**Product: hydraulic knee joint for above-knee prostheses**

**Who needs it, and why**
- Public limb centres, buying by tender for adults who walk outdoors at a changing pace.
- Many clinics will fit it, so setting and routine service must work locally with hand tools.

**Goals**
- A straight knee carries the wearer from heel landing on, without hip effort.
- It gives 4 to 10° under the heel.
- It bends at least 120°. Seated at 90° or more, the shin is not pushed forward.
- One setting brings the shin straight before the heel lands, at slow and normal pace.
- Resistance to bending, resistance to straightening and the shin's return force are each set from outside, on the limb.
- Whatever cushions the heel can be changed without opening the oil.

**Loads (wearer up to 100 kg, ISO 10328)**
- Heel strike: 2,240 N.
- Toe-off: 2,013 N, 72 mm ahead of the shin tube and 35 mm to the side.
- Twist: 50 N m.
- Kneeling on the front: 500 N.
- Sitting back on the heel: 200 N m.
- 3 million steps.

**Limits**
- 210 mm high, 80 mm wide, 85 mm deep; 1.1 kg.
- No battery.
- Sweat, rain and dust.

**Must fit**
- Above: socket adapter for the standard male pyramid (10.2 mm high, 19.5 mm over corners, 12.4 mm neck, 14° flanks, 24 mm dome radius).
- Below: 30 mm shin tube.

**Making**
- 500 a year.
- A small precision machine shop. Assembly is by hand; tooling stops at simple two-part moulds.

# The design

**What the loads ask**

Toe-off governs the frame. Positions are (x, z) in mm: x forward from the tube's axis, z up from the knee's lower end. The load runs down at x 72, so any pivot near the tube sees a long lever. The 35 mm side offset adds 2,013 × 35 = 70 N m of side bending. Heel landing is the opposite problem: the load tries to fold the knee, and the wearer should not have to resist it.

**Staying up without hip effort**

I take the line from heel to hip as passing 17 mm behind the tube's axis at z 150 and 3 mm ahead of it at z 356. The knee's centre of turning must lie behind that line.

| Choice | Alternative | Why it loses |
|---|---|---|
| Four-bar linkage | One axle at z 150 | For a 33 mm margin it must sit at x −50. With an 11 mm eye behind and 46 mm of knee in front, that is 107 mm deep, against 85 |
| Whole linkage rocks on a bumper | Linkage itself yields under the heel | Two degrees of bend already put the load behind the centre, by estimate |
| Damper driven by the head | Damper driven by the rear link | The rear link turns 55° by about 70° of bend, and then back to 34°. Above 50° it would hardly move the piston, just where heel rise needs braking |
| Frame milled from billet | Die castings | Dies exceed the tooling limit, and every bore still needs machining |

The head hangs on side links (A 6, 160 to D 22.5, 70) and a rear link (B −12.5, 150.5 to C −10, 121). Lines DA and CB meet at x −30, z 356: a centre 33 mm behind the load, with no pivot there. Body weight then folds the head 2° further on the side links, until the rear link's arms land on metal. That raises the centre to about z 650 and widens the margin to some 130 mm. Two soft pads push the linkage out of this lock when the weight comes off.

**Giving under the heel**

The linkage stands on a block that rocks about D in the lower body. Behind D, the block's shelf squeezes a polyurethane bumper 17.5 mm high, by 1.4 mm at rest and about 6 mm at the stop. A 6 mm pin at E, in a slot of the block's heel, ends the rocking at 0 and 8°. I expect 5 to 8° in use.

**Braking the swing and bringing the shin home**

The damper swings on trunnions at G, inside the block. Its rod hooks onto the head at F, and the hook curves round axle B at full bend. The piston travels 14.8 mm from straight to 135°, always the same way.

- Each direction has its own needle valve and a relief valve set at 78 bar. I design for 90 bar: 9 MPa × 177 mm² = 1.6 kN.
- Both needles lie on the trunnion axis, so a 3 mm key reaches one from each side of the leg.
- A 1.2 mm port lets the oil bypass the needle early in the bend. The piston's edge begins to close it near 30°, and its ring shuts it at about 50°. From there the needle limits heel rise.
- A closed-cell strip in the reservoir takes up the rod's volume: 19.6 mm² × 15 mm = 0.3 ml.

A coil spring between rear link and left link returns the shin. With 1.6 mm wire on a 12.4 mm mean diameter and 11 coils, its rate is 81,000 × 1.6⁴ / (8 × 12.4³ × 11) = 3.2 N/mm. Its seat screws through 4 mm, which sets 21 to 34 N with the knee straight. The spring is shortest at about 89° of bend, so it does not push a seated wearer's shin forward.

**What each pivot bears**

| Pivot | Proof load | Carried by |
|---|---|---|
| A | 2,013 × 82 / 22.8 = 7.2 kN | Two needle cups, 11 kN static each; the side offset brings the worse one to 5.6 kN |
| B | about 6.6 kN, estimated | Two cups, 8 kN each; worse one 5.3 kN |
| C | 5.3 kN | Two cups, 8 kN each; worse one 4.7 kN |
| D | 6.1 kN | Two lined bushes in the lower body's cheeks, 10 × 12 mm; worse one 43 MPa. Two more carry the block's foot |
| E | 2,013 × 49.5 / 23.8 = 4.2 kN | 6 mm pin in double shear, 74 MPa |
| F, G | 1.6 kN | 6 mm pin; two 20 × 3 mm bushes at 13 MPa |
| Spring ends | 105 N | 3 mm dowels |

For A, 82 mm is the load's distance from C, and 22.8 mm is C's distance from line DA. The side offset is charged wholly to one pair of cups: 70 N m / 34.6 mm = 2.0 kN.

**Pieces at 500 a year**

| Pieces | Material | Process, and what it asks |
|---|---|---|
| Lower body, block, head, side links, rear link | 7075-T6 | Milled, anodised; inside corners to suit cutters |
| Damper body | 7075-T6 | Milled, bored, hard anodised; bore cut 0.025 mm over size for the coat |
| Dial plates | 7075-T6 | Turned, drilled, engraved |
| Pyramid | Stainless 420, tempered | Turned, then milled |
| Four axles | 100Cr6, 60 HRC | Turned, hardened, ground and chromed, as needles run on three of them |
| Screwed pins E and F | Stainless 420 | Turned, hardened, ground |
| Piston rod with hook | 42CrMo4 | Milled from flat bar, turned, ground, chromed |
| Needles, dial spindles, spring post | Stainless 303 | Turned |
| Piston, gland, spring cup, spring eye | Phosphor bronze | Turned |
| Cover | PA6-GF30 | Moulded in one straight pull |
| Bumper, pads | TPU | Moulded |
| Bumper shim | PET | Laser-cut film |
| Springs | Spring steel; stainless 304 for the check springs | Coiled; the return spring must also be shot-peened |

Bearings, bushes, seals, balls, plugs, dowels and screws are bought. There are no cables or hoses: the oil runs in drilled passages.

**Putting it together, and changing the bumper**

1. Press the bushes into the lower body, and lay in shim and bumper.
2. Build, fill and test the damper on the bench. Swing it into the block from behind and close it in with the dial plates.
3. Lower the block into the body; fit axle D and pin E.
4. Add the rear link with its spring strut, then the head, pin F and axle A.
5. Fit the side links, squeezing the spring onto its pin, and then the cover.

With pin E out, the block tips forward and frees bumper and shim. The oil stays shut. A pin through the cover's slot turns the spring's seat.

**Against the brief**

| Target | Verdict |
|---|---|
| 210 × 80 × 85 mm | 190.5 × 69 × 75 mm as drawn; to be measured again with the new pivots, which have 10 mm of depth left |
| 1.1 kg | To be tested; estimated at 0.92 to 0.96 kg |
| Bends 120° | 135° as drawn; the new pivots must still allow 120° |
| Shin not pushed forward when seated | Met as drawn, from 90° to 135°: the spring is past its shortest, and the side links land straight on the block, as soft pads there would push back beyond about 127°. They land hard, which the sitting-back test has to cover. With the new pivots, the spring must still be shortest by 90° |
| Carries weight without hip effort | Missed as drawn: a knee that lands two degrees short of straight has no margin left. The four pivots must be laid out afresh, and then tested |
| Gives 4 to 10° under the heel | Upper limit met by the stop at 8°; lower limit to be tested |
| Shin home at slow and normal pace | To be tested, at ¾ turn open for bending and 1½ for straightening |
| Three settings from outside | Met: a key in each needle's dial, and a pin through the cover's slot |
| Cushion changed with the oil shut | Met: only pin E comes out |
| Heel strike, toe-off | To be tested; the needle cups stay within their ratings at toe-off, as worked above, and I expect up to 240 MPa in the block |
| Twist 50 N m | To be tested, above all the tube clamp |
| Kneeling 500 N | To be tested |
| Sitting back, 200 N m | To be tested; about 190 MPa where each side link meets the block |
| 3 million steps | To be tested; at 60° the return spring reaches 8 × 99 × 12.4 / (π × 1.6³) × 1.19 = 910 MPa, from 310 when straight. That is too wide a swing for unpeened wire, so it must be shot-peened |
| Pyramid, 30 mm tube | Met: drawn to the brief's five pyramid sizes, with a 30 mm H8 bore |
| Sweat, rain, dust | To be tested; coated metals, closed cups at B and C, greased bearings |
| No battery | Met: nothing in it is powered |
| Setting and service with hand tools | Met for settings and cushion: a 3 mm key and a pin. Oil is filled under vacuum, so the seals' life has to be tested |
| 500 a year, small shop | Two-part moulds suffice, and assembly is by hand; machining hours must still be added up |

Weak spots; the first two can make the wearer fall. I accept neither:
- The lock needs a knee that lands straight. I estimate 13 mm of margin at half a degree short, 2 mm at one degree and none at two. The spring must bring the shin fully home. The linkage's four pivots must be laid out afresh, so that the centre stays behind the load at whatever bend walking tests still find as the heel lands; that may cost depth, and ease in starting to bend.
- A brisk walker needs the straightening valve opened to about 1½ turns. Any wearer may hurry, so it is delivered at that opening, and the fitter may close it only as far as the shin still comes home at the wearer's fastest walk; the shin then lands harder at slow pace. Nothing in the model yet keeps the valve from being shut: it needs a stop, at an opening that walking tests must find.
- The rod's hook bends at 1,590 × 15 / 144 = 166 MPa at 90 bar. Its curve raises that 1.6 times, and the direct load adds 22: about 290 MPa, against a fatigue limit near 260. A brisk swing's 50 bar gives about 160. The hook must be made thicker.
- The needle cups' ratings need the supplier's confirmation, and the bumper's stiffness a first moulding.

I haven't yet worked the new pivots into the model that follows. They also change the pivot loads, damper travel and spring worked out above, so those sums must be done again. I won't release the knee before the new pivots, valve stop, thicker hook and peened spring are in, the tests above are passed and the supplier has confirmed the needle cups.

design.py (build123d, millimetres) builds the pieces and their assembly, and ends with product, the parts list, where each made piece names the folder of its shop programs. Its other words: bodies: what moves as one, the first standing still; joins: how the copies of a body hold; joints: a tree, each at 0 in the pose drawn; holds_by: the pair that keeps a setting, or hand, or load; stops: copies that meet at the end of a range; loops: pins that close a linkage; springs: their two ends; order: each copy with the way it comes from, and how far; show: about six seconds of the product at work; stands: false if it is held, hung or bolted down; mounted: what a wall, door or bench holds; bends: pressed aside as the other moves; part_of: the larger machine; carries: the load of its use; yearly: how many are made in a year; spec: the ratings, loads, sizes and flows of such a product; turn: leaves its place by turning; drives: what moves each axis. Part 1 of 2:

FILE: design.py
"""Seven-axis hydraulic prosthetic knee: a four-bar that rocks on a stance bumper, with a swing damper and an extension spring."""
import math

from build123d import *


# Pivots, as (x, z) in the side view of the straight knee; x is forward, z runs up the shin tube
A = (6, 160)  # head and side links
B = (-12.5, 150.5)  # head and rear link
C = (-10, 121)  # rear link and block
D = (22.5, 70)  # side links, block and lower body
E = (0.5, 61)  # pin that ends the block's rocking both ways
F = (-1, 144.5)  # head and the piston rod's hook
G = (-2.5, 97)  # damper trunnions and valve dials
H = (5, 140)  # rear link and spring strut
K = (34.5, 83)  # spring strut and left link, which keeps squeezing the spring where the rear link turns back
FLEXION, STANCE = 135, 8  # degrees of the whole knee, and of the block on its bumper
# Stance lock: body weight folds the linkage on past straight, into the pads. The instant centre runs from 355 to 650 high,
# and from 33 to 130 behind the line from heel to hip; unloaded, the pads push the linkage back.
LOCK = 2  # degrees of the head on the side links, half a degree of the whole knee

# Full-complement needle cups HN1010 at A, static rating 11 kN
HK_BORE = 10  # shaft diameter, inside the needles
HK_OD = 14  # outside diameter, once pressed in
HK_L = 10  # width
HK_NEEDLE = 1.5  # needle diameter
HK_N = 23  # needles
HK_WALL = 0.5  # cup wall

# Closed full-complement needle cups MF-810 at B and C, static rating 8 kN
BK_BORE = 8  # shaft diameter, inside the needles
BK_OD = 12  # outside diameter, once pressed in
BK_L = 10  # width
BK_NEEDLE = 1.5  # needle diameter
BK_N = 19  # needles
BK_WALL = 0.5  # cup wall
BK_BEAD = (3.5, 0.9, 0.15)  # radius, section radius and depth of the ring pressed into the closed end

# Flanged composite bushes 10 x 12 at D
BUSH_OD, BUSH_FLANGE, BUSH_WALL, FLANGE_PLAY = 12, 18, 1, 0.4
CHEEK_BUSH_L, FOOT_BUSH_L = 12, 9

# Axles
MAIN_L, MAIN_TAP, REAR_L = 55, 10.5, 43.2  # lengths, and the M6 in each end of a main axle
CUP_SUNK, CUP_PRESS = 0.2, 0.03  # below the face, and the catalogue's R7 seat; a cup is sold oversize, which adds to the grip
PIN, PIN_L, PIN_SHANK, PIN_THREAD, PIN_RELIEF, PIN_KEY, PIN_DRILL = 6, 44.6, 39, 5, (1.3, 3.8), (3, 2.5), 3.1  # screwed pins at E and F
DOWEL, ARM_PIN_L, LUG_PIN_L = 3, 8, 12  # pins H and K, bonded in their seats
WASHER, END_PLAY = 0.5, 0.1  # a side; washers of 0.4, 0.5 or 0.6 are picked to leave this play
PRESS, SLIP, RUN = 0.02, 0.03, 0.05  # on the diameter
BOND = 0.02  # play of a seat for retaining compound
LEAD, EDGE = 0.4, 0.3  # lead-in of bores and shaft ends, and of small ones
CORNER = 3.3  # inside corners that a cutter leaves
EAR_Y = 22.5  # outer faces of the head's ears and the block's lobes
FORK_Y = EAR_Y - CUP_SUNK - BK_L

# Lower body
TUBE_D, TUBE_DEPTH = 30, 33  # standard 30 mm shin tube, H8
HOLLOW_D, HOLLOW_DEPTH = 24, 42
NECK_R, COLLAR_R, COLLAR_H = 18, 19.25, 13.5
FLARE_Z, FLARE_R, FLARE_ANGLE = 30.5, 20, 54
CLAMP, CLAMP_Y, CLAMP_SPOT = (-22, COLLAR_H / 2), 9, 10.5  # the screw, the seat of its head and its spot face
EAR_TIP = (-31, 7)  # where the ear's straight flanks aim
SLIT, SLIT_SAW, SLIT_END = 2, 63, (-44.5, 20)  # width, saw and where its centre stops
BODY_Y, CHEEK_Y, SCOOP_Y, SCOOP_X, SCOOP_BLEND = 24.3, EAR_Y + WASHER - BUSH_WALL, 21, 21, 2
FACET = ((19.5, 38), (BODY_Y, 54))  # (y, z) at both ends of the slanted flank
HAUNCH = ((21.5, 40), (28.4, 54.5), (30.2, 72))  # (radius, z) of the turned face that rounds the rear corners
BACK_X, NOSE_R, CHIN, PIN_BOSS_R = -18.3, 14, (19.9, 38.6), 6.3
RING_R, CHEEK_TIP = 10, (32.9, 77, 1.5)  # the cheek's top, behind link and cover
FOOT_Y, FOOT_PLAY = 10.5, 0.25
FLOOR_R, FLOOR_SLOPE, SLOT_X = 17.2, 12, -10.5  # the fork's floor: from D, its fall to the rear, and its end at the bumper's seat
PIN_Y, PIN_MOUTH = -23.3, 7  # the socket end of pin E, and the countersinks round both ends
SEAT_X, SEAT_Z, SEAT_L, SEAT_W = -10.8, 58.5, 11.4, 45
SHIM, BUMPER_H, BUMPER_PLAY = 0.38, 17.5, 0.2  # 75 Shore A, for 5 to 8 degrees under the heel; squeezed 8 % at rest and 34 % at the stop
BUMPER_HOLE, BUMPER_PITCH = 6, 33  # cored for even walls and room to bulge

# Block
LOBE_R, BOSS_R, BOSS_Y, BOSS_EDGE, HORN = 11, 18, 27.5, 2, (3.5, 124.5, 2.5)
SOLE_R, HEEL_R, STOP_SLOT = FLOOR_R - 0.1, 7, 6.35  # the toe swings over the floor; heel and the slot for pin E
SHELF_Z, SHELF_X, NOTCH_R = 75, -15.5, 1.7
INSTEP, RING_PLAY = ((-4.8, SHELF_Z), (0, 71.3)), 0.9  # the bay's floor thickens in front of the bumper
FOOT_FILLET = 1.524  # between the foot and the bay's floor
BAY_Y, BAY_FLOOR, BAY_ROOF, BAY_CORNER = 21, 78.5, 113, 5.5  # the damper's bay, open to the rear
SILL_X, SILL_Z = 10, 93  # a wall across its front carries the pull of both cheeks into the foot
GUSSET_Y, GUSSET_Z = 17, 90  # its walls close in toward the floor, behind the notch
TIE_X, TIE_Z = -17.9, (117, 126)  # a web behind axle C keeps the cheeks from spreading; the damper goes in under it
FORK_MOUTH, MOUTH_X = 16, 0  # the fork widens for the spring
FLANGE_Y = FOOT_Y + FOOT_PLAY - END_PLAY - BUSH_WALL  # seats of the flanges that guide the foot between the cheeks
TRUNNION_D, TRUNNION_BUSH, TRUNNION_BUSH_L = 20, 22, 3
DIAL_D, DIAL_T, DIAL_SEAT, DIAL_SUNK = 28, 1.4, 28.6, 1.5

# Head and pyramid
HEAD_X, HEAD_R, HEAD_TOP, HEAD_BOTTOM, HEAD_EAR_R = 24.5, 19.5, 173, 138.5, 11
PEAK, RAMP_X, BROW, JAW_X = (-6, 174.5), 1, (44, 162), 15.5
FLARE_X, HEAD_BLEND = 19.5, 12
HUB_R, HUB_Y, HUB_FILLET = 11, 24.5, 1.524
DOME_R, DOME_TOP = 24, 180.3  # standard pyramid adapter
POCKET_X, POCKET_D, POCKET_Z = 27, 25, 162.5
THROAT_X, STOP_Z = -3.3, 147  # at the end of the lock the rear link's arms land on the throat's roof
PAD_X, PAD_Y, PAD_D, PAD_SUNK, PAD_TIGHT = 7, 7.5, 6, 5.2, 0.3
PAD_STEM, PAD_FOOT = 4.5, 1  # 90 Shore A; body weight squeezes the pair by 1.8 mm, to the end of the lock
SPOT_X, SPOT_D, SPOT_DEPTH = 9, 14, 2  # room under the left ear for the spring's seat
SPIGOT, SPIGOT_CORNER, SPIGOT_PRESS = 17.6, 5, 0.04  # the pyramid is pressed in from below; its shank is square, against the leg's twist
SPIGOT_L, PYRAMID_FLANGE_D, PYRAMID_FLANGE_T = DOME_TOP - POCKET_Z, 24.4, 2.5  # the adapter's screws draw its flange against the pocket's roof
PYRAMID_D, PYRAMID_H, PYRAMID_NECK, PYRAMID_FOOT, PYRAMID_FLANK = 19.5, 10.2, 12.4, 0.8, 14  # standard male pyramid
PYRAMID_FOOT_D, PYRAMID_EDGE, PYRAMID_BLEND = 18, 1.5, 2

# Side links and cover
LINK_R, LINK_Y, LINK_EDGE = 10, 34.5, 1.5
LINK_INNER, LINK_PAD, LINK_LUG = 28, HUB_Y + 0.5, EAR_Y + WASHER + END_PLAY  # inner faces: over the dial boss, over the head's hub, and elsewhere
MAIN_WASHER_D, LINK_BOSS_R, LINK_PAD_R = 18, 8.8, 15.8  # the link's boss and its washer lie in the head's hub
LINK_FOOT_Y, LINK_TOP = 31, (31.4, 171)
CRANK_Z, KNEE_Z = (76.5, 86), 135
BOW, BOW_R = (-69, 110), 104.5  # centre and radius of the links' front edge
HOLLOW, WEB_TIP, WEB_BLEND, WEB_BEVEL = (-14.6, 127.8, 28.6), (7.3, 135.7, 2), 6, 32  # the web under the upper eye is bevelled, by so many degrees, along this circle
RECESS, RECESS_W, RECESS_DEPTH = ((22, 96), (24.2, 115), (23.6, 127.5)), 10.6, 0.8
PIVOT_SCREWS = ((A, 31.7), (D, 30.9))  # pivot, and y of the screw's face
CSK_D, CSK_RIM, CSK_PLAY, LINK_HOLE = 12, 0.3, 0.2, 6.4  # DIN 7991 M6
LUG_R, LUG_ROOT, LUG_ARM_Y = 3, (28.3, 83.7, 2.5), (16.5, 20)  # the left link's lug for the spring reaches forward inside the cover
COVER_CORNER, COVER_CROWN = (94.2, 14.7, 20.4), 300  # its section: (from the bow's centre, y, radius) of the corners, radius of the face
COVER_WALL, COVER_GAP, COVER_Y, COVER_RELIEF = 3.5, 0.6, 32.2, NOSE_R + 0.9  # thick enough to kneel on
RIBS, RIB_T = ((104.5, 0.7), (115.5, 3.3), (123, 3.3)), 2  # (z, depth) across its inside
DENT_Z, DENT_D, DENT_DEPTH = 93, 8, 0.7  # room inside it for the spring's cup at full flexion
COVER_SCREWS, COVER_SCREW_Y = ((33.5, 138), (35.8, 94.5)), 25.3  # (x, z) under each head
COVER_BOSS, COVER_BORE, COVER_HOLE, COVER_TAP = 8.4, 6, 2.9, 6.8
SLOT_Z, SLOT_L, SLOT_W, PORT_Z, PORT_D = 110, 37, 6.5, 89, 12
BADGE_Z, BADGE_L, BADGE_W, BADGE_SUNK, BADGE_T = 127.5, 30, 17, 0.4, 0.7
DRAFT = 1

# Hook at the piston rod's top, in one piece with it: it wraps axle B at full flexion; about F with z along the rod
HOOK_T, HOOK_EYE_R, HOOK_BUSH, HOOK_PLAY = 6, 6, 8, 0.3
HOOK_THROAT, HOOK_BELLY = (4, -12.6, 5), (8.5, -12.6, 12.5)  # (x, z, radius) inside and outside
HOOK_WAIST, HOOK_L, HOOK_FILLET = (-7, -22.9, 4.6), 28.5, 2  # room for axle C in the lock; the shank runs out of the hook in a fillet

# Rear link
REAR_Y, REAR_HUB_R, ARM_R = FORK_Y - WASHER - END_PLAY, 7, 4
ARM_X, ARM_ROOT, ARM_CRADLE = (3.6, 10.3), (0, 131), 3.4  # ends of the stop face; the arms pass under pin F
HOOK_SLOT_Y, BRIDGE_X, BRIDGE_Z = HOOK_T / 2 + HOOK_PLAY, -9.5, 128  # the slot for the hook leaves a bridge behind axle C

# Damper, about G with z along the rod
DAMPER_Y, DAMPER_TOP, DAMPER_BOTTOM, DAMPER_FRONT, DAMPER_STEP, DAMPER_HEEL = 17, 15, -17.5, 11, 1.5, 7.5
SHOULDER_Y, FACE_Y, FACE_R, PILOT_Y, PILOT_D = 12, 19.5, 10.3, 20.5, 8  # wall round the gland; face and pilot for each dial plate
BORE_D, BORE_FLOOR, BORE_RAMP = 15, -14.7, (5.5, 1)  # top and length of the piston ring's lead-in
GLAND_D, BORE_TOP, GLAND_RAMP, GLAND_TAP = 15.5, 9.7, (0.35, 0.6), 4.15  # the tap runs 1.7 pitches past the gland's thread, and the core 1.5 further
ANODISE, CHROME = 0.025, 0.02  # what the coats take from the bore and add to the rod, on the diameter
ROD_D, ROD_THREAD, ROD_PITCH, ROD_RELIEF, PISTON_H, PISTON_TOP = 5, 4, 0.5, (1.5, 3.2, 0.5), 4.8, -9.2  # the relief's width, root and corner radius
GLAND_THREAD, GLAND_PITCH, GLAND_RELIEF, GLAND_NOSE_D, GLAND_NOSE, GLAND_LAND = 17, 0.75, 2, 12, 5.9, 7.1
GLAND_SEAL_Z, ROD_SEAL_Z, SPANNER_R, SPANNER_HOLE = 8.3, (7.8, 13), 6, (2, 2.5)
CORD, GROOVE_W, ROD_GROOVE = 1.5, 2, 7.5  # O-rings 5 x 1.5
PISTON_RING, PISTON_O_RING, PISTON_GROOVE = (13.1, 2), (10, 1.8), (2.2, 10.1)  # a PTFE ring, which may cross a port, over its O-ring, in an ISO 7425 style groove
PISTON_SPANNER_R, PISTON_SPANNER_HOLE = 3.6, (1.5, 2)
THIN_CORD, THIN_GROOVE_W, GLAND_GROOVE, NEEDLE_GROOVE = 1, 1.3, 14, 4.5  # O-rings 13.5 x 1 and 4.5 x 1
CROSS_Z = 4.8  # check valves and outlets lie so far over and under the needles
VALVES = ((1, 1, CROSS_Z), (-1, -1, BORE_FLOOR + 0.4))  # flexion and extension: side, way to its chamber, and z of its riser's end
PORTS, PORT_CUTTER = ((1.8, 3.3, 5.6), (0, -5.2, BORE_FLOOR)), (14, 1)  # a crescent in the bore's wall opens each chamber to its riser: centre and underside, diameter and width
STAGE_D, STAGE_Z = 1.2, -3.2  # this port lets the knee bend freely until the piston's ring covers it at 50 degrees; from there the needle brakes heel rise
RETURN_Y, CHECK_Y, OUTLET_Y, SEAT_Y, RISER_Y = 9.5, 10.8, 11, 11.1, 12.3
SEAT_D, CHECK_SEAT_D, RISER_D, RETURN_D, OUTLET_D, VALVE_BORE, CHECK_BALL, RELIEF_BALL = 1, 1.9, 2.2, 1.8, 2, 3.3, 2.5, 3
PLUG, VALVE_PLUG = (3, 3.6), (4, 4)  # ball expander plugs, each set on the shoulder of its drilling
CHECK_REACH, RELIEF_REACH, RELIEF_Z = 13, 12.4, 2.6  # from a plug's face to its ball's seat, and that seat from the needles
CHECK_SPRING_D, CHECK_WIRE, CHECK_COILS, CHECK_FREE = 2, 0.15, 12, 8  # opens at 0.2 bar
RELIEF_SPRING_D, RELIEF_WIRE, RELIEF_COILS, RELIEF_FREE = 3.15, 0.63, 6, 8  # opens at 78 bar, 6.5 N m in mid swing
RESERVOIR_X, RESERVOIR_D, RESERVOIR_R, RESERVOIR_DEPTH = -13, 9, 7.5, 37.5
BUNG_D, BUNG_PITCH, BUNG_L, BUNG_TAP, BUNG_SUNK = 10, 1, 8, 11.2, 0.2  # taper plug DIN 906
SPONGE, SPONGE_L = 6, 29  # square, so that oil passes along its flats
DAMPER_BACK, FILL_SCREW, FILL_WASHER = RESERVOIR_X - RESERVOIR_R, (3, 4), 0.5  # the staged port is drilled through the fill hole
FILL_FLAT = (0.9, -6)  # z at both ends of the rear face, on which the fill washer seats
DIAL_SCREW_R, DIAL_SCREW_ANGLE, DIAL_HOLE, DIAL_TAP = 7, -33, 4.3, 5.1
TICKS, TICK_R, TICK_W, TICK_DEPTH = (45, 67.5, 90, 112.5, 135), (4.8, 7.6), 0.4, 0.2  # degrees from each screw
NEEDLE_THREAD, NEEDLE_PITCH, NEEDLE_LIFT, NEEDLE_CONE, NEEDLE_TIP = 4, 0.5, 1, 4, 0.75  # the last half turn lifts the tip clear of its seat, for filling
NEEDLE_THREAD_Y, NEEDLE_RELIEF, NEEDLE_HEAD_Y, NEEDLE_BORE, NEEDLE_RAMP = 13.7, (0.9, 3.3), (17.25, 20.15), 6, (0.3, 0.5)  # as shut
NEEDLE_KEY, NEEDLE_DRILL = (2, 2.2), 2.7  # the spindle's hexagon
VALVE_TURNS = (0.75, 1.5)  # open as delivered, flexion and extension; a brisk walker's shin needs so much of the second to come home before the heel lands
SPINDLE_D, NOSE_Y, SPINDLE_KEY, SPINDLE_DRILL = 6, 28.2, (3, 2.5), 3.1
COLLAR_D, COLLAR_T, COLLAR_BORE, COLLAR_FLOOR = 8, 1, 8.2, 25.2

# Spring strut, about K with z toward H; it stands left of the hook
STRUT_Y, LEAN, STRUT_L = 10.3, math.degrees(math.atan2(H[0] - K[0], H[1] - K[1])), math.dist(H, K)
TONGUE_D, TONGUE_FLAT, TONGUE_PLAY, CLEVIS_X, CLEVIS_TOP = 6, 0.25, 0.15, 1.7, 144.1  # both ends are round stems with one flat
POST_THREAD, POST_PITCH, POST_RELIEF, POST_D, POST_L = 6, 0.75, 1.3, 5, 33.4
POST_COLLAR_D, POST_COLLAR = 8, (3.3, 4.1)  # the cup's lower stop; a circlip is its upper one
GUIDE_D, GUIDE_L, GUIDE_Z, GUIDE_FLOOR, POST_FLOOR = 3, 32, 5.2, 4.7, 4.5
CUP_D, CUP_BORE, CUP_L, CUP_BASE, CUP_FOOT_D, CUP_TRAVEL = 16, 14.4, 16.5, 4.5, 10, 4  # its holes point through the cover's slot
CUP_RING, CUP_RING_L, TOMMY_D, TOMMY_HOLES, FRICTION_SCREW = 16.8, 5, 2.5, 6, 3
EYE_NECK, EYE_SEAT, EYE_PILOT, EYE_PILOT_L = 4.3, 6.2, 10.4, 2.1
SPRING_D, SPRING_WIRE, SPRING_COILS, SPRING_FREE = 14, 1.6, 11, 56  # 3.2 N/mm: set from 21 to 34 N with the knee straight, 65 N more at 60 degrees, where it gives 0.57 N m
CUP_Z = POST_COLLAR[1] + CUP_TRAVEL / 2
SPRING_L = STRUT_L - EYE_SEAT - CUP_Z - CUP_BASE

# Circlip DIN 471 5 x 0.6
CLIP_T, CLIP_LUG, CLIP_B, CLIP_HOLE, CLIP_WIDE, CLIP_GAP, CLIP_GROOVE = 0.6, 2.5, 1.1, 1, 1.7, 0.8, (0.7, 4.8)
CLIP_Z = POST_COLLAR[1] + CUP_TRAVEL + CUP_BASE

PITCH = {2.5: 0.45, 3: 0.5, 4: 0.7, 5: 0.8, 6: 1, 8: 1.25, 10: 1.5}
UP = (Align.CENTER, Align.CENTER, Align.MIN)
ORIGIN = (0, 0)
DIAL_SCREWS = [(s * DIAL_SCREW_R * math.sin(math.radians(DIAL_SCREW_ANGLE)), s * DIAL_SCREW_R * math.cos(math.radians(DIAL_SCREW_ANGLE))) for s in (1, -1)]
CHECK_RISE, RELIEF_RISE = (math.sqrt(d**2 - seat**2) / 2 for d, seat in ((CHECK_BALL, CHECK_SEAT_D), (RELIEF_BALL, RISER_D)))  # a ball's centre over its seat
CHECK_SPRING_L = CHECK_REACH - VALVE_PLUG[1] - CHECK_RISE - math.sqrt(CHECK_BALL**2 - (CHECK_SPRING_D - 2 * CHECK_WIRE) ** 2) / 2
RELIEF_SPRING_L = RELIEF_REACH - VALVE_PLUG[1] - RELIEF_RISE - math.sqrt(RELIEF_BALL**2 - (RELIEF_SPRING_D - 2 * RELIEF_WIRE) ** 2) / 2
ROD_L, TILT = math.dist(F, G) - PISTON_TOP, math.degrees(math.atan2(F[0] - G[0], F[1] - G[1]))  # from its eye to the piston, and its lean in the straight knee
NEEDLE_SEAL_Y = sum(NEEDLE_HEAD_Y) / 2
COLLAR_Y = BOSS_Y - NEEDLE_LIFT - COLLAR_T  # the inner face of the spindle's collar, with the valve shut
POST_THREAD_Z = (POST_COLLAR[1] + POST_RELIEF, CLIP_Z - 0.5)
TONGUE_Y = (STRUT_Y - TONGUE_D / 2 - TONGUE_PLAY, STRUT_Y + TONGUE_FLAT + TONGUE_PLAY)  # the room for each end of the strut
CROWN_R = COVER_CORNER[0] + COVER_CROWN - math.sqrt((COVER_CROWN - COVER_CORNER[2]) ** 2 - COVER_CORNER[1] ** 2)  # the middle of the cover's face, from the bow's centre
DOME_Z = HEAD_TOP - math.sqrt(DOME_R**2 - HEAD_R**2)  # centre of the dome
CHIN_SLOPE = math.atan2(CHIN[1] - D[1], CHIN[0] - D[0]) + math.acos(NOSE_R / math.dist(CHIN, D))  # normal of the body's slanted front
TOE_SLOPE = CHIN_SLOPE - math.acos(NOSE_R / SOLE_R)
TOE = (D[0] + SOLE_R * math.cos(TOE_SLOPE), D[1] + SOLE_R * math.sin(TOE_SLOPE))


def swung(point, pivot, angle):
    """A point or wheel of the side view, turned about a pivot the way the knee bends."""
    moved = Vector(pivot) + (Vector(point[:2]) - Vector(pivot)).rotate(Axis.Z, angle)
    return (moved.X, moved.Y, *point[2:])


def stop_turn():
    """Degrees that the rear link turns on the head, from straight to the end of the lock."""
    def spread(knee):
        reach = math.dist(swung(B, A, knee), D)
        return sum(math.acos((math.dist(B, p) ** 2 + reach**2 - math.dist(p, D) ** 2) / (2 * math.dist(B, p) * reach)) for p in (A, C))
    return math.degrees(spread(0) - spread(-LOCK))


PAD_H = round(PAD_SUNK + (PAD_X - B[0]) * math.tan(math.radians(stop_turn())), 1)


def at(pivot, point, y=0):
    """A point of the side view, in the coordinates of the piece whose origin is that pivot."""
    return (point[0] - pivot[0], y, point[1] - pivot[1])


def side_view(pivot, y=0):
    """The side view as a sketch plane of that piece, at y; it faces -y."""
    return Plane(at(pivot, ORIGIN, y), x_dir=(1, 0, 0), z_dir=(0, -1, 0))


def front_view(pivot, x=0):
    """The (y, z) plane of that piece, at x; it faces forward."""
    return Plane(at(pivot, (x, 0)), x_dir=(0, 1, 0), z_dir=(1, 0, 0))


def top_view(pivot, z=0):
    return Plane(at(pivot, (0, z)))


def blend(before, radius, after):
    """The wheel of that radius which touches two others."""
    p, q = Vector(*before[:2]), Vector(*after[:2])
    a, b, gap = radius - (*before, 0)[2], radius - (*after, 0)[2], (q - p).length
    turn = math.degrees(math.acos((a**2 + gap**2 - b**2) / (2 * abs(a) * gap)))
    centre = p + (q - p).normalized().rotate(Axis.Z, math.copysign(turn, a * b * radius)) * abs(a)
    return centre.X, centre.Y, radius


def belt(*wheels):
    """The face inside a belt laid anticlockwise round wheels (x, y, radius). A negative radius is hollow, none is a corner, and a radius alone blends its neighbours."""
    wheels = [w if isinstance(w, tuple) else blend(wheels[k - 1], w, wheels[(k + 1) % len(wheels)]) for k, w in enumerate(wheels)]
    wheels = [(Vector(w[0], w[1]), (*w, 0)[2]) for w in wheels]
    runs = []
    for (p, r), (q, s) in zip(wheels, wheels[1:] + wheels[:1]):
        lean = (s - r) / (q - p).length
        way = math.atan2((q - p).Y, (q - p).X) - math.asin(round(lean) if abs(abs(lean) - 1) < 1e-9 else lean)
        along = Vector(math.cos(way), math.sin(way))
        runs.append((p + Vector(along.Y, -along.X) * r, q + Vector(along.Y, -along.X) * s, along))
    edges = []
    for (_, r), before, after in zip(wheels, runs[-1:] + runs, runs):
        if r:
            edges.append(Edge.make_tangent_arc(before[1], before[2], after[0]))
        if (after[1] - after[0]).length > 1e-6:
            edges.append(Edge.make_line(*after[:2]))
    return Face(Wire(edges))


def rounded(*corners):
    """A polygon of corners (x, y, radius), anticlockwise; the radius may be left off."""
    points, wheels = [Vector(c[0], c[1]) for c in corners], []
    for k, corner in enumerate(corners):
        radius = corner[2] if len(corner) > 2 else 0
        u, v = (points[k - 1] - points[k]).normalized(), (points[(k + 1) % len(points)] - points[k]).normalized()
        centre = points[k] + (u + v).normalized() * radius / math.sin(math.radians(u.get_angle(v) / 2)) if radius else points[k]
        wheels.append((centre.X, centre.Y, math.copysign(radius, v.cross(u).Z)))
    return belt(*wheels)


def disc(centre, radius):
    return Face(Wire.make_circle(radius, Plane((*centre, 0))))


def across(pivot, face, y0, y1, mode=Mode.ADD):
    """Extrudes a side-view face from y0 to y1."""
    extrude(side_view(pivot, y0) * face, amount=abs(y1 - y0), dir=(0, y1 - y0, 0), mode=mode)


def turned(section):
    """Revolves a half section, drawn as (radius, z), about z."""
    revolve(Plane.XZ * section, Axis.Z)


def hole(mouth, way, *steps, lead=0, ramp=None, point=False):
    """A stepped hole of (diameter, depth) from its mouth, with a lead-in of 45 degrees or as long as ramp; point: the last step ends in the drill's cone."""
    section, z = [(0, 0), (steps[0][0] / 2 + lead, 0)], ramp or lead
    for k, (d, depth) in enumerate(steps):
        section += [(d / 2, z)] * bool(k or lead) + [(d / 2, depth)]
        z = depth
    section.append((0, z + point * 0.3 * steps[-1][0]))
    plane = Plane(mouth, z_dir=way)
    revolve(plane * (Plane.XZ * rounded(*section)), Axis(mouth, way), mode=Mode.SUBTRACT)


def tapped(d, depth, pitch=None):
    """The steps of a blind tapped hole."""
    pitch = pitch or PITCH[d]
    return (d, depth), (d - pitch, depth + 2 * pitch)


def cross_bore(pivot, point, d, *faces, lead=LEAD):
    """A through bore along y, with a lead-in at y = +-face."""
    hole(at(pivot, point, 40), (0, -1, 0), (d, 80))
    for y in [s * face for face in faces for s in (1, -1)]:
        hole(at(pivot, point, y), (0, -y, 0), (d, 2), lead=lead)


def pin_hole(pivot, point, start, face, lead):
    """The seat of a screwed pin whose socket end lies at y = start: reamed as far as its shoulder, and tapped beyond."""
    hole(at(pivot, point, -face), (0, 1, 0), (PIN, face + start + PIN_SHANK), (PIN_THREAD, 2 * face), lead=lead)
    hole(at(pivot, point, face), (0, -1, 0), (PIN_THREAD, 2), lead=lead + (PIN - PIN_THREAD) / 2)


def body_outline():
    """Slanted front, nose, ring round axle D, boss of pin E and the hollow rim of the bumper's seat."""
    return belt((25, -1), (25, 30), CHIN, (*D, NOSE_R), CHEEK_TIP, (*D, RING_R), (9.1, 68.8, -CORNER), (*E, PIN_BOSS_R), (-4.4, 66.6, 1),
                (SEAT_X + 0.8, 80.8, -14), (BACK_X, 69.4), (BACK_X, 25), (-35, 20), (-35, -1))


def scoop_outline():
    return belt((15, 90), (6.5, 90), (*E, -PIN_BOSS_R), (-7.8, 54, 2.6), (5.5, 63.5, 18.3), (SCOOP_X - 6, 55, 6), (*D, -BUSH_FLANGE / 2 - EDGE))


def fork_floor():
    """The sloping floor under the block's foot, with its origin at the fork's rear end."""
    floor = placed(D) * Rot(0, -FLOOR_SLOPE, 0) * Pos(0, 0, -FLOOR_R)
    return Plane(floor * Pos(swung((SLOT_X, SEAT_Z), D, -FLOOR_SLOPE)[0] - D[0], 0, 0))


def collar_outline():
    """Collar and clamp ear, seen from below."""
    return belt((0, 0, COLLAR_R), EAR_TIP, (EAR_TIP[0], -EAR_TIP[1]))


def make_lower_body():
    flare = math.radians(FLARE_ANGLE)
    knee_z = FLARE_Z + FLARE_R * math.tan(flare / 2)
    with BuildPart() as body:
        turned(rounded((0, 0), (32, 0), (32, COLLAR_H), (NECK_R, COLLAR_H, CORNER), (NECK_R, knee_z, FLARE_R), (48, knee_z + (48 - NECK_R) / math.tan(flare)), (48, 90), (0, 90)))
        extrude(disc(ORIGIN, 40) - collar_outline(), amount=COLLAR_H + CORNER, dir=(0, 0, 1), mode=Mode.SUBTRACT)
        across(ORIGIN, body_outline(), -BODY_Y, BODY_Y, Mode.INTERSECT)
        ear_end = belt((CLAMP[0], 0), (CLAMP[0], -1), (-40, -1), (-40, COLLAR_H + 1), (CLAMP[0], COLLAR_H + 1), (CLAMP[0], COLLAR_H)) - disc(CLAMP, COLLAR_H / 2)
        across(ORIGIN, ear_end, -20, 20, Mode.SUBTRACT)
        haunch = rounded(HAUNCH[0], (50, HAUNCH[0][1]), (50, HAUNCH[2][1]), HAUNCH[2], (*HAUNCH[1], 20))
        revolve(Plane.YZ * haunch, Axis.Z, 180, mode=Mode.SUBTRACT)
        for s in (1, -1):
            facet = rounded((s * FACET[0][0], FACET[0][1]), (s * 30, FACET[0][1]), (s * FACET[1][0], FACET[1][1]))
            extrude(front_view(ORIGIN) * facet, amount=50, both=True, mode=Mode.SUBTRACT)
            with BuildPart(mode=Mode.SUBTRACT):  # round-bottomed scoop
                across(ORIGIN, scoop_outline(), s * SCOOP_Y, s * 30)
                fillet(edges().filter_by(lambda e: abs(e.center().Y) < SCOOP_Y + 0.01 and e.center().Z < 89), SCOOP_BLEND)
            across(ORIGIN, rounded((10, 45), (45, 45), (45, 90), (10, 90)), s * CHEEK_Y, s * 30, Mode.SUBTRACT)
        with BuildSketch(fork_floor()):  # fork for the block's foot
            RectangleRounded(60, 2 * (FOOT_Y + FOOT_PLAY), CORNER, align=(Align.MIN, Align.CENTER))
        extrude(amount=40, mode=Mode.SUBTRACT)
        with BuildSketch(Plane.XY.offset(SEAT_Z)):  # bumper seat
            with Locations((SEAT_X, 0)):
                RectangleRounded(SEAT_L, SEAT_W, CORNER)
        extrude(amount=15, mode=Mode.SUBTRACT)
        hole((0, 0, 0), (0, 0, 1), (TUBE_D, TUBE_DEPTH), (HOLLOW_D, HOLLOW_DEPTH), lead=2 * LEAD)
        cross_bore(ORIGIN, D, BUSH_OD, CHEEK_Y, lead=BUSH_WALL)
        pin_hole(ORIGIN, E, PIN_Y, BODY_Y, (PIN_MOUTH - PIN) / 2)
        hole(at(ORIGIN, CLAMP, 20), (0, -1, 0), (CLAMP_SPOT, 20 - CLAMP_Y), (6.6, 20), (6, 40))
        across(ORIGIN, belt((SLIT_END[0], -20, SLIT_SAW / 2), (*SLIT_END, SLIT_SAW / 2)), -SLIT / 2, SLIT / 2, Mode.SUBTRACT)
    return body.part


def underside():
    """The wheels under the bay's floor: instep, and hollow for the body's ring."""
    (x0, z0), (x1, z1), ring, front, r = *INSTEP, RING_R + RING_PLAY, G[0] + BOSS_R, 1.5
    hollow = [(D[0] - math.sqrt((ring + r) ** 2 - r**2), D[1] + r, r), (*D, -ring), (front - r, D[1] + math.sqrt((ring + r) ** 2 - (D[0] - front + r) ** 2), r)]
    return [(x0 - 1.1, z0 - CORNER, -CORNER), (x1 + 1.1, z1 + CORNER, CORNER), *hollow]


def flank_outline():
    """Shelf over the bumper, underside, cheek and lobe."""
    notch = (G[0] - math.sqrt((BOSS_R + NOTCH_R) ** 2 - (G[1] - BAY_FLOOR - NOTCH_R) ** 2), BAY_FLOOR + NOTCH_R, -NOTCH_R)
    return belt((SHELF_X, BAY_FLOOR), (-11, SHELF_Z + 4.2, 4.2), *underside(), (*G, BOSS_R), HORN, (-3, 123, 9), (*C, LOBE_R), (*G, BOSS_R), notch)


def foot_outline():
    """Heel, toe and nose; the nose runs up into the sill."""
    heel, front = [(*end, HEEL_R) for end in stop_slot()], G[0] + BOSS_R
    behind, rise = heel[1][0] - HEEL_R - CORNER, D[1] + math.sqrt((NOSE_R + CORNER) ** 2 - (D[0] - front - CORNER) ** 2)
    return belt(heel[0], TOE, (*D, NOSE_R), (front + CORNER, rise, -CORNER), (front, rise), (SILL_X, rise), (SILL_X, BAY_FLOOR), (behind, BAY_FLOOR), (behind, SHELF_Z),
                (behind, SHELF_Z - CORNER, -CORNER), heel[1])


def beside_foot():
    """The room for a cheek of the lower body."""
    return belt((-30, SHELF_Z), (-30, 40), (50, 40), (50, G[1]), (G[0] + BOSS_R, G[1]), *[(x, z, -r) for x, z, r in reversed(underside())])


def boss_outline():
    """The block's raised flank: round about the dial, with a horn that runs up in front of the lobe."""
    return belt((*G, BOSS_R), HORN, -5)


def window(half, floor, roof=150, corner=CORNER):
    """An opening between the cheeks, seen from the front."""
    return rounded((-half, floor, corner), (half, floor, corner), (half, roof, corner), (-half, roof, corner))


def bay_outline():
    """The damper's bay, seen from behind."""
    half = [(GUSSET_Y, BAY_FLOOR, CORNER), (BAY_Y, GUSSET_Z, CORNER), (BAY_Y, BAY_ROOF, BAY_CORNER)]
    return rounded(*half, *[(-y, z, r) for y, z, r in reversed(half)])


def stop_slot():
    """The centres of the slot's ends, which meet pin E at rest and at full stance flexion."""
    spare = math.degrees((STOP_SLOT - PIN + PRESS) / 2 / math.dist(D, E))
    return swung(E, D, -spare), swung(E, D, spare - STANCE)


def make_block():
    with BuildPart() as block:
        across(D, foot_outline(), -FOOT_Y - FOOT_FILLET, FOOT_Y + FOOT_FILLET)
        for s in (1, -1):
            with BuildPart(mode=Mode.SUBTRACT):  # the foot's flank ends in a fillet under the bay's floor
                across(D, beside_foot(), s * FOOT_Y, s * EAR_Y)
                fillet(edges().filter_by(lambda e: abs(e.center().Y) < FOOT_Y + 0.01), FOOT_FILLET)
        across(D, flank_outline(), -EAR_Y, EAR_Y)
        with BuildPart():
            across(D, boss_outline(), -BOSS_Y, BOSS_Y)
            fillet(edges().filter_by(lambda e: abs(e.center().Y) > BOSS_Y - 0.01), BOSS_EDGE)
        extrude(front_view(D, SILL_X) * bay_outline(), amount=-2 * BOSS_R, mode=Mode.SUBTRACT)
        extrude(front_view(D, SILL_X) * window(BAY_Y, SILL_Z, BAY_ROOF, BAY_CORNER), amount=BOSS_R, mode=Mode.SUBTRACT)
        extrude(front_view(D, TIE_X) * window(FORK_Y, G[1]), amount=35, mode=Mode.SUBTRACT)  # fork for the rear link
        for opening in (window(FORK_Y, G[1], TIE_Z[0]), window(FORK_Y, TIE_Z[1])):
            extrude(front_view(D, TIE_X) * opening, amount=-10, mode=Mode.SUBTRACT)
        extrude(front_view(D, MOUTH_X) * window(FORK_MOUTH, G[1]), amount=BOSS_R, mode=Mode.SUBTRACT)
        across(D, belt(*[(*end, STOP_SLOT / 2) for end in stop_slot()]), -EAR_Y, EAR_Y, Mode.SUBTRACT)
        cross_bore(D, C, BK_OD - CUP_PRESS, EAR_Y)
        cross_bore(D, D, BUSH_OD, FLANGE_Y, lead=BUSH_WALL)
        for s in (1, -1):
            hole(at(D, D, s * FOOT_Y), (0, -s, 0), (BUSH_FLANGE + FLANGE_PLAY, FOOT_Y - FLANGE_Y))
            hole(at(D, G, s * BOSS_Y), (0, -s, 0), (DIAL_SEAT, DIAL_SUNK))
        cross_bore(D, G, TRUNNION_BUSH, BOSS_Y - DIAL_SUNK)
    return block.part


def eye_room():
    """Plan of the slot in the head for the hook's eye."""
    front = F[0] + HOOK_EYE_R + HOOK_PLAY + CORNER
    return rounded((-30, -HOOK_SLOT_Y - LEAD), (front, -HOOK_SLOT_Y - LEAD, CORNER), (front, HOOK_SLOT_Y + LEAD, CORNER), (-30, HOOK_SLOT_Y + LEAD))


def spigot_outline(size, corner=SPIGOT_CORNER):
    return rounded(*[(x * size / 2, y * size / 2, corner + (size - SPIGOT) / 2) for x, y in ((1, 1), (-1, 1), (-1, -1), (1, -1))])


def spigot_mouth():
    """The lead-in of the square seat's flats; the shank's corners have their own."""
    return spigot_outline(SPIGOT + 2 * EDGE, SPIGOT_CORNER + 1.2)


def make_head():
    with BuildPart() as head:
        plan = belt((-30, -EAR_Y), (FLARE_X, -EAR_Y), -HEAD_BLEND, (HEAD_X, 0, HEAD_R), -HEAD_BLEND, (FLARE_X, EAR_Y), (-30, EAR_Y))
        extrude(top_view(A, HEAD_BOTTOM - 1) * plan, amount=40, dir=(0, 0, 1))
        slope = (BROW[1] - HEAD_BOTTOM) / (BROW[0] - JAW_X)
        side = belt((JAW_X, HEAD_BOTTOM), (BROW[0] + 2, BROW[1] + 2 * slope), (BROW[0] + 2, HEAD_TOP), (RAMP_X, HEAD_TOP), PEAK, -60, (*B, HEAD_EAR_R))
        across(A, side, -EAR_Y - 1, EAR_Y + 1, Mode.INTERSECT)
        with BuildSketch(side_view(A)):  # dome for the socket adapter
            with Locations((HEAD_X, DOME_Z)):
                Circle(DOME_R)
            add(rounded((HEAD_X, HEAD_TOP), (HEAD_X + DOME_R, HEAD_TOP), (HEAD_X + DOME_R, DOME_TOP), (HEAD_X, DOME_TOP)), mode=Mode.INTERSECT)
        revolve(axis=Axis(at(A, (HEAD_X, 0)), (0, 0, 1)))
        half = [(HUB_R + 1.8, EAR_Y), (HUB_R, EAR_Y, HUB_FILLET), (HUB_R, HUB_Y), (0, HUB_Y)]
        revolve(rounded(*[(c[0], -c[1], *c[2:]) for c in reversed(half)], *half), Axis.Y)  # hub of axle A
        throat = rounded((-30, 130), (35, 130), (35, STOP_Z), (THROAT_X, STOP_Z), (THROAT_X, 180), (-30, 180))
        across(A, throat, -FORK_Y, FORK_Y, Mode.SUBTRACT)
        hole(at(A, (POCKET_X, HEAD_BOTTOM)), (0, 0, 1), (POCKET_D, POCKET_Z - HEAD_BOTTOM))
        extrude(top_view(A, STOP_Z) * eye_room(), amount=F[1] + HOOK_EYE_R + LEAD - STOP_Z, dir=(0, 0, 1), mode=Mode.SUBTRACT)
        hole(at(A, (SPOT_X, HEAD_BOTTOM), STRUT_Y), (0, 0, 1), (SPOT_D, SPOT_DEPTH))
        seat = top_view(A, POCKET_Z).location * Pos(HEAD_X, 0)
        extrude(seat * spigot_outline(SPIGOT), amount=SPIGOT_L, dir=(0, 0, 1), mode=Mode.SUBTRACT)
        extrude(seat * spigot_mouth(), amount=2 * EDGE, dir=(0, 0, 1), taper=45, mode=Mode.SUBTRACT)
        for s in (1, -1):
            hole(at(A, (PAD_X, STOP_Z), s * PAD_Y), (0, 0, 1), (PAD_D, PAD_SUNK))
            hole(at(A, A, s * HUB_Y), (0, -s, 0), (MAIN_WASHER_D + FLANGE_PLAY, HUB_Y - EAR_Y))
        cross_bore(A, A, HK_OD - CUP_PRESS, EAR_Y)
        cross_bore(A, B, BK_OD - CUP_PRESS, EAR_Y)
        pin_hole(A, F, -PIN_L / 2, EAR_Y, EDGE)  # the side links pass over its ends as the knee bends
    return head.part


def pyramid_section():
    r, foot, flange, shank = PYRAMID_D / 2, PYRAMID_FOOT_D / 2, PYRAMID_FLANGE_D / 2, 0.6 * SPIGOT
    return rounded((0, -SPIGOT_L - PYRAMID_FLANGE_T), (flange, -SPIGOT_L - PYRAMID_FLANGE_T), (flange, -SPIGOT_L), (shank, -SPIGOT_L), (shank, -1), (shank - 1, 0), (foot, 0), (foot, PYRAMID_FOOT),
                   (r, PYRAMID_H / 2), (r, PYRAMID_H, PYRAMID_EDGE), (0, PYRAMID_H))


def flange_outline():
    """The pyramid's flange, trimmed to the head's pocket."""
    return disc((POCKET_X - HEAD_X, 0), POCKET_D / 2 - 2 * RUN)


def make_pyramid():
    neck, top = PYRAMID_NECK / 2, PYRAMID_FOOT + PYRAMID_H
    flank = rounded((neck, PYRAMID_FOOT, PYRAMID_BLEND), (15, PYRAMID_FOOT), (15, top), (neck + PYRAMID_H * math.tan(math.radians(PYRAMID_FLANK)), top))
    with BuildPart() as pyramid:
        turned(pyramid_section())
        for angle in range(0, 360, 90):  # four flanks for the adapter's set screws
            extrude(Rot(0, 0, angle) * (Plane.XZ * flank), amount=15, both=True, mode=Mode.SUBTRACT)
        extrude(Pos(0, 0, -SPIGOT_L) * (disc(ORIGIN, 15) - spigot_outline(SPIGOT + SPIGOT_PRESS)), amount=SPIGOT_L + top, dir=(0, 0, 1), mode=Mode.SUBTRACT)
        extrude(flange_outline(), amount=SPIGOT_L + top, both=True, mode=Mode.INTERSECT)
    return pyramid.part


def link_outline():
    return belt((*D, LINK_R), (52.5, 82, -20), (*BOW, BOW_R), 60, (*A, LINK_R), -35, WEB_TIP, -WEB_BLEND, (-136, 116, -149.5), (41.3, 87, 30))


def recess_outline():
    with BuildSketch(mode=Mode.PRIVATE) as recess:
        with BuildLine(mode=Mode.PRIVATE):
            middle = ThreePointArc(*RECESS)
        SlotArc(middle, RECESS_W)
    return recess.face()


def horn_normal():
    """Radians from x to the normal of the horn's flank."""
    x, z, r = HORN
    return math.atan2(z - G[1], x - G[0]) - math.acos((BOSS_R - r) / math.dist(G, (x, z)))


def relief_outline():
    """The link's room for the block's boss; at full flexion its long edge lands on the flank of the horn."""
    (x, z, r), normal = HORN, horn_normal()
    tip = (x - (CORNER - r) * math.cos(normal), z - (CORNER - r) * math.sin(normal), CORNER + RUN)
    ledge = [swung(wheel, D, -linkage(FLEXION)[0]) for wheel in ((*G, BOSS_R + RUN), tip)]
    return belt((0, D[1]), (*D, BOSS_R + 0.5 - math.dist(D, G)), *ledge, (0, z + r + 2))


def lug_outline():
    return belt((*K, LUG_R), LUG_ROOT)


def plain_link():
    """What both side links have, as on the left."""
    with BuildPart() as link:
        across(D, link_outline(), LINK_LUG, 36)
        crank = rounded((20, 55), (LINK_FOOT_Y, 55), (LINK_FOOT_Y, CRANK_Z[0], 12), (LINK_Y, CRANK_Z[1], 8), (LINK_Y, KNEE_Z, 60), LINK_TOP, (20, LINK_TOP[1]))
        extrude(front_view(D) * crank, amount=50, both=True, mode=Mode.INTERSECT)
        outer = [f for f in link.faces() if f.normal_at().Y > 0.5]
        fillet([e for f in outer for e in f.edges() if sum(e in g.edges() for g in outer) == 1], LINK_EDGE)
        with Locations(Plane(at(D, HOLLOW, LINK_Y), z_dir=(0, -1, 0))):
            Cone(HOLLOW[2], HOLLOW[2] - 10 / math.tan(math.radians(WEB_BEVEL)), 10, align=UP, mode=Mode.SUBTRACT)
        across(D, recess_outline(), LINK_Y, LINK_Y - RECESS_DEPTH, Mode.SUBTRACT)
        across(D, relief_outline(), 20, LINK_INNER, Mode.SUBTRACT)
        across(D, disc(A, LINK_PAD_R) - disc(A, LINK_BOSS_R), 20, LINK_PAD, Mode.SUBTRACT)
        for pivot, face in PIVOT_SCREWS:
            hole(at(D, pivot, LINK_LUG), (0, 1, 0), (HK_BORE, MAIN_L / 2 - LINK_LUG), (LINK_HOLE, 15), lead=EDGE)  # H7 on the axle's h6
            sink, mouth = CSK_D / 2 + CSK_PLAY, at(D, pivot, face - CSK_RIM + CSK_PLAY)
            hole(mouth, (0, 1, 0), (2 * sink, 5))
            with Locations(Plane(mouth, z_dir=(0, -1, 0))):
                Cone(sink, LINK_HOLE / 2, sink - LINK_HOLE / 2, align=UP, mode=Mode.SUBTRACT)
        for screw in COVER_SCREWS:
            hole(at(D, screw, COVER_SCREW_Y), (-1, 0, 0), *tapped(2.5, COVER_TAP))
    return link.part


def make_left_link():
    with BuildPart() as link:
        add(plain_link())
        across(D, (lug_outline() & link_outline()).face(), LUG_ARM_Y[1], LINK_LUG)  # lug of the spring strut
        across(D, lug_outline(), *LUG_ARM_Y)
        across(D, disc(K, LUG_R), TONGUE_Y[1], LUG_ARM_Y[0])
        hole(at(D, K, TONGUE_Y[1]), (0, 1, 0), (DOWEL + BOND, LUG_ARM_Y[1] - TONGUE_Y[1]))
    return link.part


def make_right_link():
    with BuildPart() as link:
        add(mirror(plain_link(), Plane.XZ, mode=Mode.PRIVATE))
    return link.part


def bowed(section, mode=Mode.ADD):
    """Sweeps a section of (radius, y) along the bow of the side links, in the cover's coordinates."""
    centre = at(D, BOW)
    revolve(Plane(centre).rotated((0, 30, 0)) * section, Axis(centre, (0, -1, 0)), 60, mode=mode)


def cover_section(sunk=0):
    """All that lies behind the cover's face, or behind a skin so much under it."""
    centre, y, r = COVER_CORNER[0], COVER_CORNER[1], COVER_CORNER[2] - sunk
    return belt((centre - 10, -y - r), (centre, -y, r), COVER_CROWN - sunk, (centre, y, r), (centre - 10, y + r))


def cover_outline():
    half = [(15.5, 71.5, 8), (COVER_Y + 1, 85), (COVER_Y + 1, 120), (COVER_Y - 1.2, 149.4), (28.5, 150, 1), (23, 147.6, 2), (20, 138, 2.5)]
    return rounded(*half, *[(-c[0], *c[1:]) for c in reversed(half)])


def cover_bosses():
    """Four posts from the inside of the cover to the side links, and the ribs between them."""
    with BuildPart() as posts:
        for x, z in COVER_SCREWS:
            with Locations(*[Plane(at(D, (x - 4, z), s * COVER_SCREW_Y), z_dir=(1, 0, 0)) for s in (1, -1)]):
                Cone(COVER_BOSS / 2, COVER_BOSS / 2 + 15 * math.tan(math.radians(DRAFT)), 15, align=UP)
        for z, depth in RIBS:
            with BuildSketch(front_view(D, BOW[0] + math.sqrt((CROWN_R - COVER_WALL - depth) ** 2 - (z - BOW[1]) ** 2))):
                with Locations((0, z)):
                    Rectangle(2 * COVER_Y, RIB_T)
            extrude(amount=2 * COVER_WALL, taper=-DRAFT)
        bowed(cover_section(COVER_WALL / 2), Mode.INTERSECT)
        across(D, disc(BOW, BOW_R), -40, 40, Mode.SUBTRACT)
    return posts.part

def cover_room():
    """What lies behind the cover's wall and rim."""
    with BuildPart() as room:
        bowed(cover_section(COVER_WALL))
        bowed(rounded((BOW_R - 20, -60), (BOW_R, -60), (BOW_R, 60), (BOW_R - 20, 60)))
        for s in (1, -1):  # the rim bears on the side links
            across(D, link_outline(), s * (LINK_LUG - COVER_GAP), s * 60)
        across(D, disc(D, COVER_RELIEF), -CHEEK_Y - 1, CHEEK_Y + 1)  # clears the nose of the block and body
        with BuildPart():  # dent for the spring's cup
            with Locations(Plane(at(D, (38, DENT_Z), STRUT_Y), z_dir=(1, 0, 0))):
                Cone(DENT_D / 2, DENT_D / 2 - 6 * math.tan(math.radians(DRAFT)), 6, align=UP)
            bowed(cover_section(COVER_WALL - DENT_DEPTH), Mode.INTERSECT)
    return room.part


def ear_room(mode):
    """What the head's ears sweep."""
    across(D, disc(A, math.dist(A, B) + HEAD_EAR_R + COVER_GAP), -EAR_Y - COVER_GAP, EAR_Y + COVER_GAP, mode)


def badge_skin(rim, sunk, proud):
    with BuildPart() as skin:
        with BuildSketch(front_view(D, 30)):
            with Locations((0, BADGE_Z)):
                Ellipse(BADGE_L / 2 - rim, BADGE_W / 2 - rim)
        extrude(amount=20)
        bowed(cover_section(-proud), Mode.INTERSECT)
        bowed(cover_section(sunk), Mode.SUBTRACT)
    return skin.part


def make_cover():
    with BuildPart() as cover:
        bowed(cover_section())
        add(cover_room(), mode=Mode.SUBTRACT)
        extrude(front_view(D, 26) * cover_outline(), amount=22, dir=(1, 0, 0), taper=DRAFT, mode=Mode.INTERSECT)
        add(cover_bosses())
        ear_room(Mode.SUBTRACT)
        add(badge_skin(0, BADGE_SUNK, 1), mode=Mode.SUBTRACT)
        with BuildSketch(front_view(D, 38)):
            with Locations((0, SLOT_Z)):
                RectangleRounded(SLOT_L, SLOT_W, 2.5)
            with Locations((0, PORT_Z)):
                Circle(PORT_D / 2)
        extrude(amount=10, taper=-DRAFT, mode=Mode.SUBTRACT)
        for screw in COVER_SCREWS:
            with Locations(*[Plane(at(D, screw, s * COVER_SCREW_Y), z_dir=(1, 0, 0)) for s in (1, -1)]):
                Cone(COVER_BORE / 2, COVER_BORE / 2 + 12 * math.tan(math.radians(DRAFT)), 12, align=UP, mode=Mode.SUBTRACT)
                Cylinder(COVER_HOLE / 2, 10, mode=Mode.SUBTRACT)
    return cover.part


def make_badge():
    return badge_skin(0.15, BADGE_SUNK, BADGE_T - BADGE_SUNK)


def clevis_outline():
    """The slot in the rear link's left arm for the spring's eye, seen from the front."""
    (y0, y1), r = TONGUE_Y, 1.6
    return rounded((y0, C[1]), (y1, C[1]), (y1, CLEVIS_TOP, r), (y0, CLEVIS_TOP, r))


def hook_slot(floor):
    """The slot in the rear link for hook and rod, seen from the front."""
    return belt((0, floor + HOOK_SLOT_Y, HOOK_SLOT_Y), (0, 170, HOOK_SLOT_Y))


def make_rear_link():
    land = [swung(wheel, B, -stop_turn()) for wheel in ((ARM_X[1] - 1, STOP_Z - 1, 1), (ARM_X[0], STOP_Z), (*F, -ARM_CRADLE))]  # as they lie at the end of the lock
    outline = belt((*C, REAR_HUB_R), (*ARM_ROOT, -CORNER), (*H, ARM_R), *land, (*B, REAR_HUB_R), -150)
    with BuildPart() as link:
        across(C, outline, -REAR_Y, REAR_Y)
        extrude(front_view(C, BRIDGE_X) * hook_slot(100), amount=25, mode=Mode.SUBTRACT)
        extrude(front_view(C, BRIDGE_X) * hook_slot(BRIDGE_Z), amount=-15, mode=Mode.SUBTRACT)
        extrude(front_view(C, CLEVIS_X) * clevis_outline(), amount=15, mode=Mode.SUBTRACT)
        for pivot in (B, C):
            cross_bore(C, pivot, BK_BORE + BOND, REAR_Y)
        cross_bore(C, H, DOWEL + BOND, REAR_Y, lead=EDGE)
    return link.part


def damper_face(way):
    return DAMPER_TOP if way > 0 else DAMPER_BOTTOM


def damper_holes():
    """Every drilling of the damper body: name, mouth, way, steps.

    Each chamber leads by a riser to its needle and to a relief valve, which sits on the riser's end; both drain to the reservoir, and a check valve refills the riser from there.
    """
    to_reservoir, fill = DAMPER_FRONT - RESERVOIR_X, FILL_SCREW[0]
    holes = [("reservoir", (RESERVOIR_X, FACE_Y, 0), (0, -1, 0), [(BUNG_D, BUNG_TAP), (RESERVOIR_D, RESERVOIR_DEPTH)]),
             ("fill", (DAMPER_BACK, 0, STAGE_Z), (1, 0, 0), [*tapped(fill, FILL_SCREW[1] + 1.5), (STAGE_D, 1 - DAMPER_BACK - BORE_D / 2)])]
    for s, way, end in VALVES:
        inward, face = (0, -s, 0), abs(damper_face(-way))
        holes += [("needle", (0, s * PILOT_Y, 0), inward, [(NEEDLE_BORE, PILOT_Y - NEEDLE_HEAD_Y[0] + 0.1), (NEEDLE_THREAD, PILOT_Y - NEEDLE_THREAD_Y + 1.5 * NEEDLE_PITCH),
                                                          (NEEDLE_THREAD - NEEDLE_PITCH, PILOT_Y - SEAT_Y), (SEAT_D, PILOT_Y - RETURN_Y)]),
                  ("relief", (0, s * RISER_Y, damper_face(-way)), (0, 0, way), [(VALVE_PLUG[0], face - RELIEF_Z - RELIEF_REACH + VALVE_PLUG[1]), (VALVE_BORE, face - RELIEF_Z), (RISER_D, face + abs(end))]),
                  ("check", (DAMPER_FRONT, s * CHECK_Y, way * CROSS_Z), (-1, 0, 0), [VALVE_PLUG, (VALVE_BORE, CHECK_REACH), (CHECK_SEAT_D, to_reservoir - 1.5)]),
                  ("outlet", (DAMPER_FRONT, s * OUTLET_Y, -way * CROSS_Z), (-1, 0, 0), [PLUG, (OUTLET_D, to_reservoir - 1)]),
                  ("return", (DAMPER_FRONT, s * RETURN_Y, 0), (-1, 0, 0), [PLUG, (RETURN_D, to_reservoir - RESERVOIR_D / 2 + 0.5)])]
        holes += [("screw", (u, s * FACE_Y, w), inward, [(4, DIAL_TAP), (4 - PITCH[4], DIAL_TAP + 1.1)]) for u, w in DIAL_SCREWS]
    return holes


def damper_outline(corner=(-2, DAMPER_TOP - 3, 3), step=0):
    heels = [(s * (DAMPER_FRONT - DAMPER_HEEL), DAMPER_BOTTOM + step + DAMPER_HEEL, DAMPER_HEEL) for s in (-1, 1)]
    return belt((DAMPER_FRONT - 2, DAMPER_TOP - 2, 2), corner, (RESERVOIR_X, FILL_FLAT[0], RESERVOIR_R), (DAMPER_BACK + 2, FILL_FLAT[1] + step, 2), *heels)


def make_damper_body():
    with BuildPart() as body:
        across(ORIGIN, damper_outline(), DAMPER_STEP - DAMPER_Y, DAMPER_Y - DAMPER_STEP)
        across(ORIGIN, damper_outline(step=DAMPER_STEP), -DAMPER_Y, DAMPER_Y)  # the flanks clear the bay's lower corners
        across(ORIGIN, damper_outline((-9, DAMPER_TOP - 1.5, 1.5)), -SHOULDER_Y, SHOULDER_Y)  # wall round the gland
        across(ORIGIN, belt((0, 0, FACE_R), (RESERVOIR_X, 0, RESERVOIR_R)), -FACE_Y, FACE_Y)
        across(ORIGIN, disc(ORIGIN, PILOT_D / 2), -PILOT_Y, PILOT_Y)
        hole((0, 0, DAMPER_TOP), (0, 0, -1), (GLAND_THREAD, GLAND_TAP), (GLAND_THREAD - GLAND_PITCH, DAMPER_TOP - BORE_TOP))
        hole((0, 0, BORE_TOP), (0, 0, -1), (GLAND_D, BORE_TOP - BORE_RAMP[0]), lead=GLAND_RAMP[0], ramp=GLAND_RAMP[1])
        hole((0, 0, BORE_RAMP[0]), (0, 0, -1), (BORE_D + ANODISE, BORE_RAMP[0] - BORE_FLOOR), lead=(GLAND_D - BORE_D - ANODISE) / 2, ramp=BORE_RAMP[1])
        for x, y, z in PORTS:
            extrude(Pos(0, 0, z) * belt((0, 0, PORT_CUTTER[0] / 2), (x, y, PORT_CUTTER[0] / 2)), amount=PORT_CUTTER[1], dir=(0, 0, 1), mode=Mode.SUBTRACT)
        for name, mouth, way, steps in damper_holes():
            hole(mouth, way, *steps, **(dict(zip(("lead", "ramp"), NEEDLE_RAMP)) if name == "needle" else {}))
    return body.part


def groove(r, z, width, root):
    """Corners of a groove at z, in a half section that runs upward."""
    return [(r, z - width / 2), (root / 2, z - width / 2), (root / 2, z + width / 2), (r, z + width / 2)]


def gland_section():
    """Its cone seats in the lead-in of the bore."""
    land, neck, thread, nose = (GLAND_D - RUN) / 2, (GLAND_THREAD - GLAND_PITCH) / 2 - 0.1, GLAND_THREAD / 2, GLAND_NOSE_D / 2
    cone = [(r, BORE_TOP - GLAND_RAMP[1] * (1 - (r - GLAND_D / 2) / GLAND_RAMP[0])) for r in (land, neck)]
    return rounded((0, GLAND_NOSE), (nose, GLAND_NOSE), (nose, GLAND_LAND - 0.3), (land, GLAND_LAND), *groove(land, GLAND_SEAL_Z, THIN_GROOVE_W, GLAND_GROOVE), *cone,
                   (neck, BORE_TOP + GLAND_RELIEF), (thread, BORE_TOP + GLAND_RELIEF + thread - neck), (thread, DAMPER_TOP - LEAD), (thread - LEAD, DAMPER_TOP), (0, DAMPER_TOP))


def make_gland():
    with BuildPart() as gland:
        turned(gland_section())
        hole((0, 0, DAMPER_TOP), (0, 0, -1), (ROD_D + SLIP, 15), lead=EDGE)
        with Locations(*[(0, 0, z) for z in ROD_SEAL_Z]):
            Cylinder(ROD_GROOVE / 2, GROOVE_W, mode=Mode.SUBTRACT)
        for s in (1, -1):
            hole((0, s * SPANNER_R, DAMPER_TOP), (0, 0, -1), SPANNER_HOLE)
    return gland.part


def piston_section():
    r = (BORE_D - RUN) / 2
    return rounded((0, -PISTON_H), (r - EDGE, -PISTON_H), (r, EDGE - PISTON_H), *groove(r, -PISTON_H / 2, *PISTON_GROOVE), (r, -EDGE), (r - EDGE, 0), (0, 0))


def make_piston():
    with BuildPart() as piston:
        turned(piston_section())
        hole((0, 0, 0), (0, 0, -1), (ROD_THREAD, PISTON_H))
        for s in (1, -1):
            hole((0, s * PISTON_SPANNER_R, -PISTON_H), (0, 0, 1), PISTON_SPANNER_HOLE)
    return piston.part
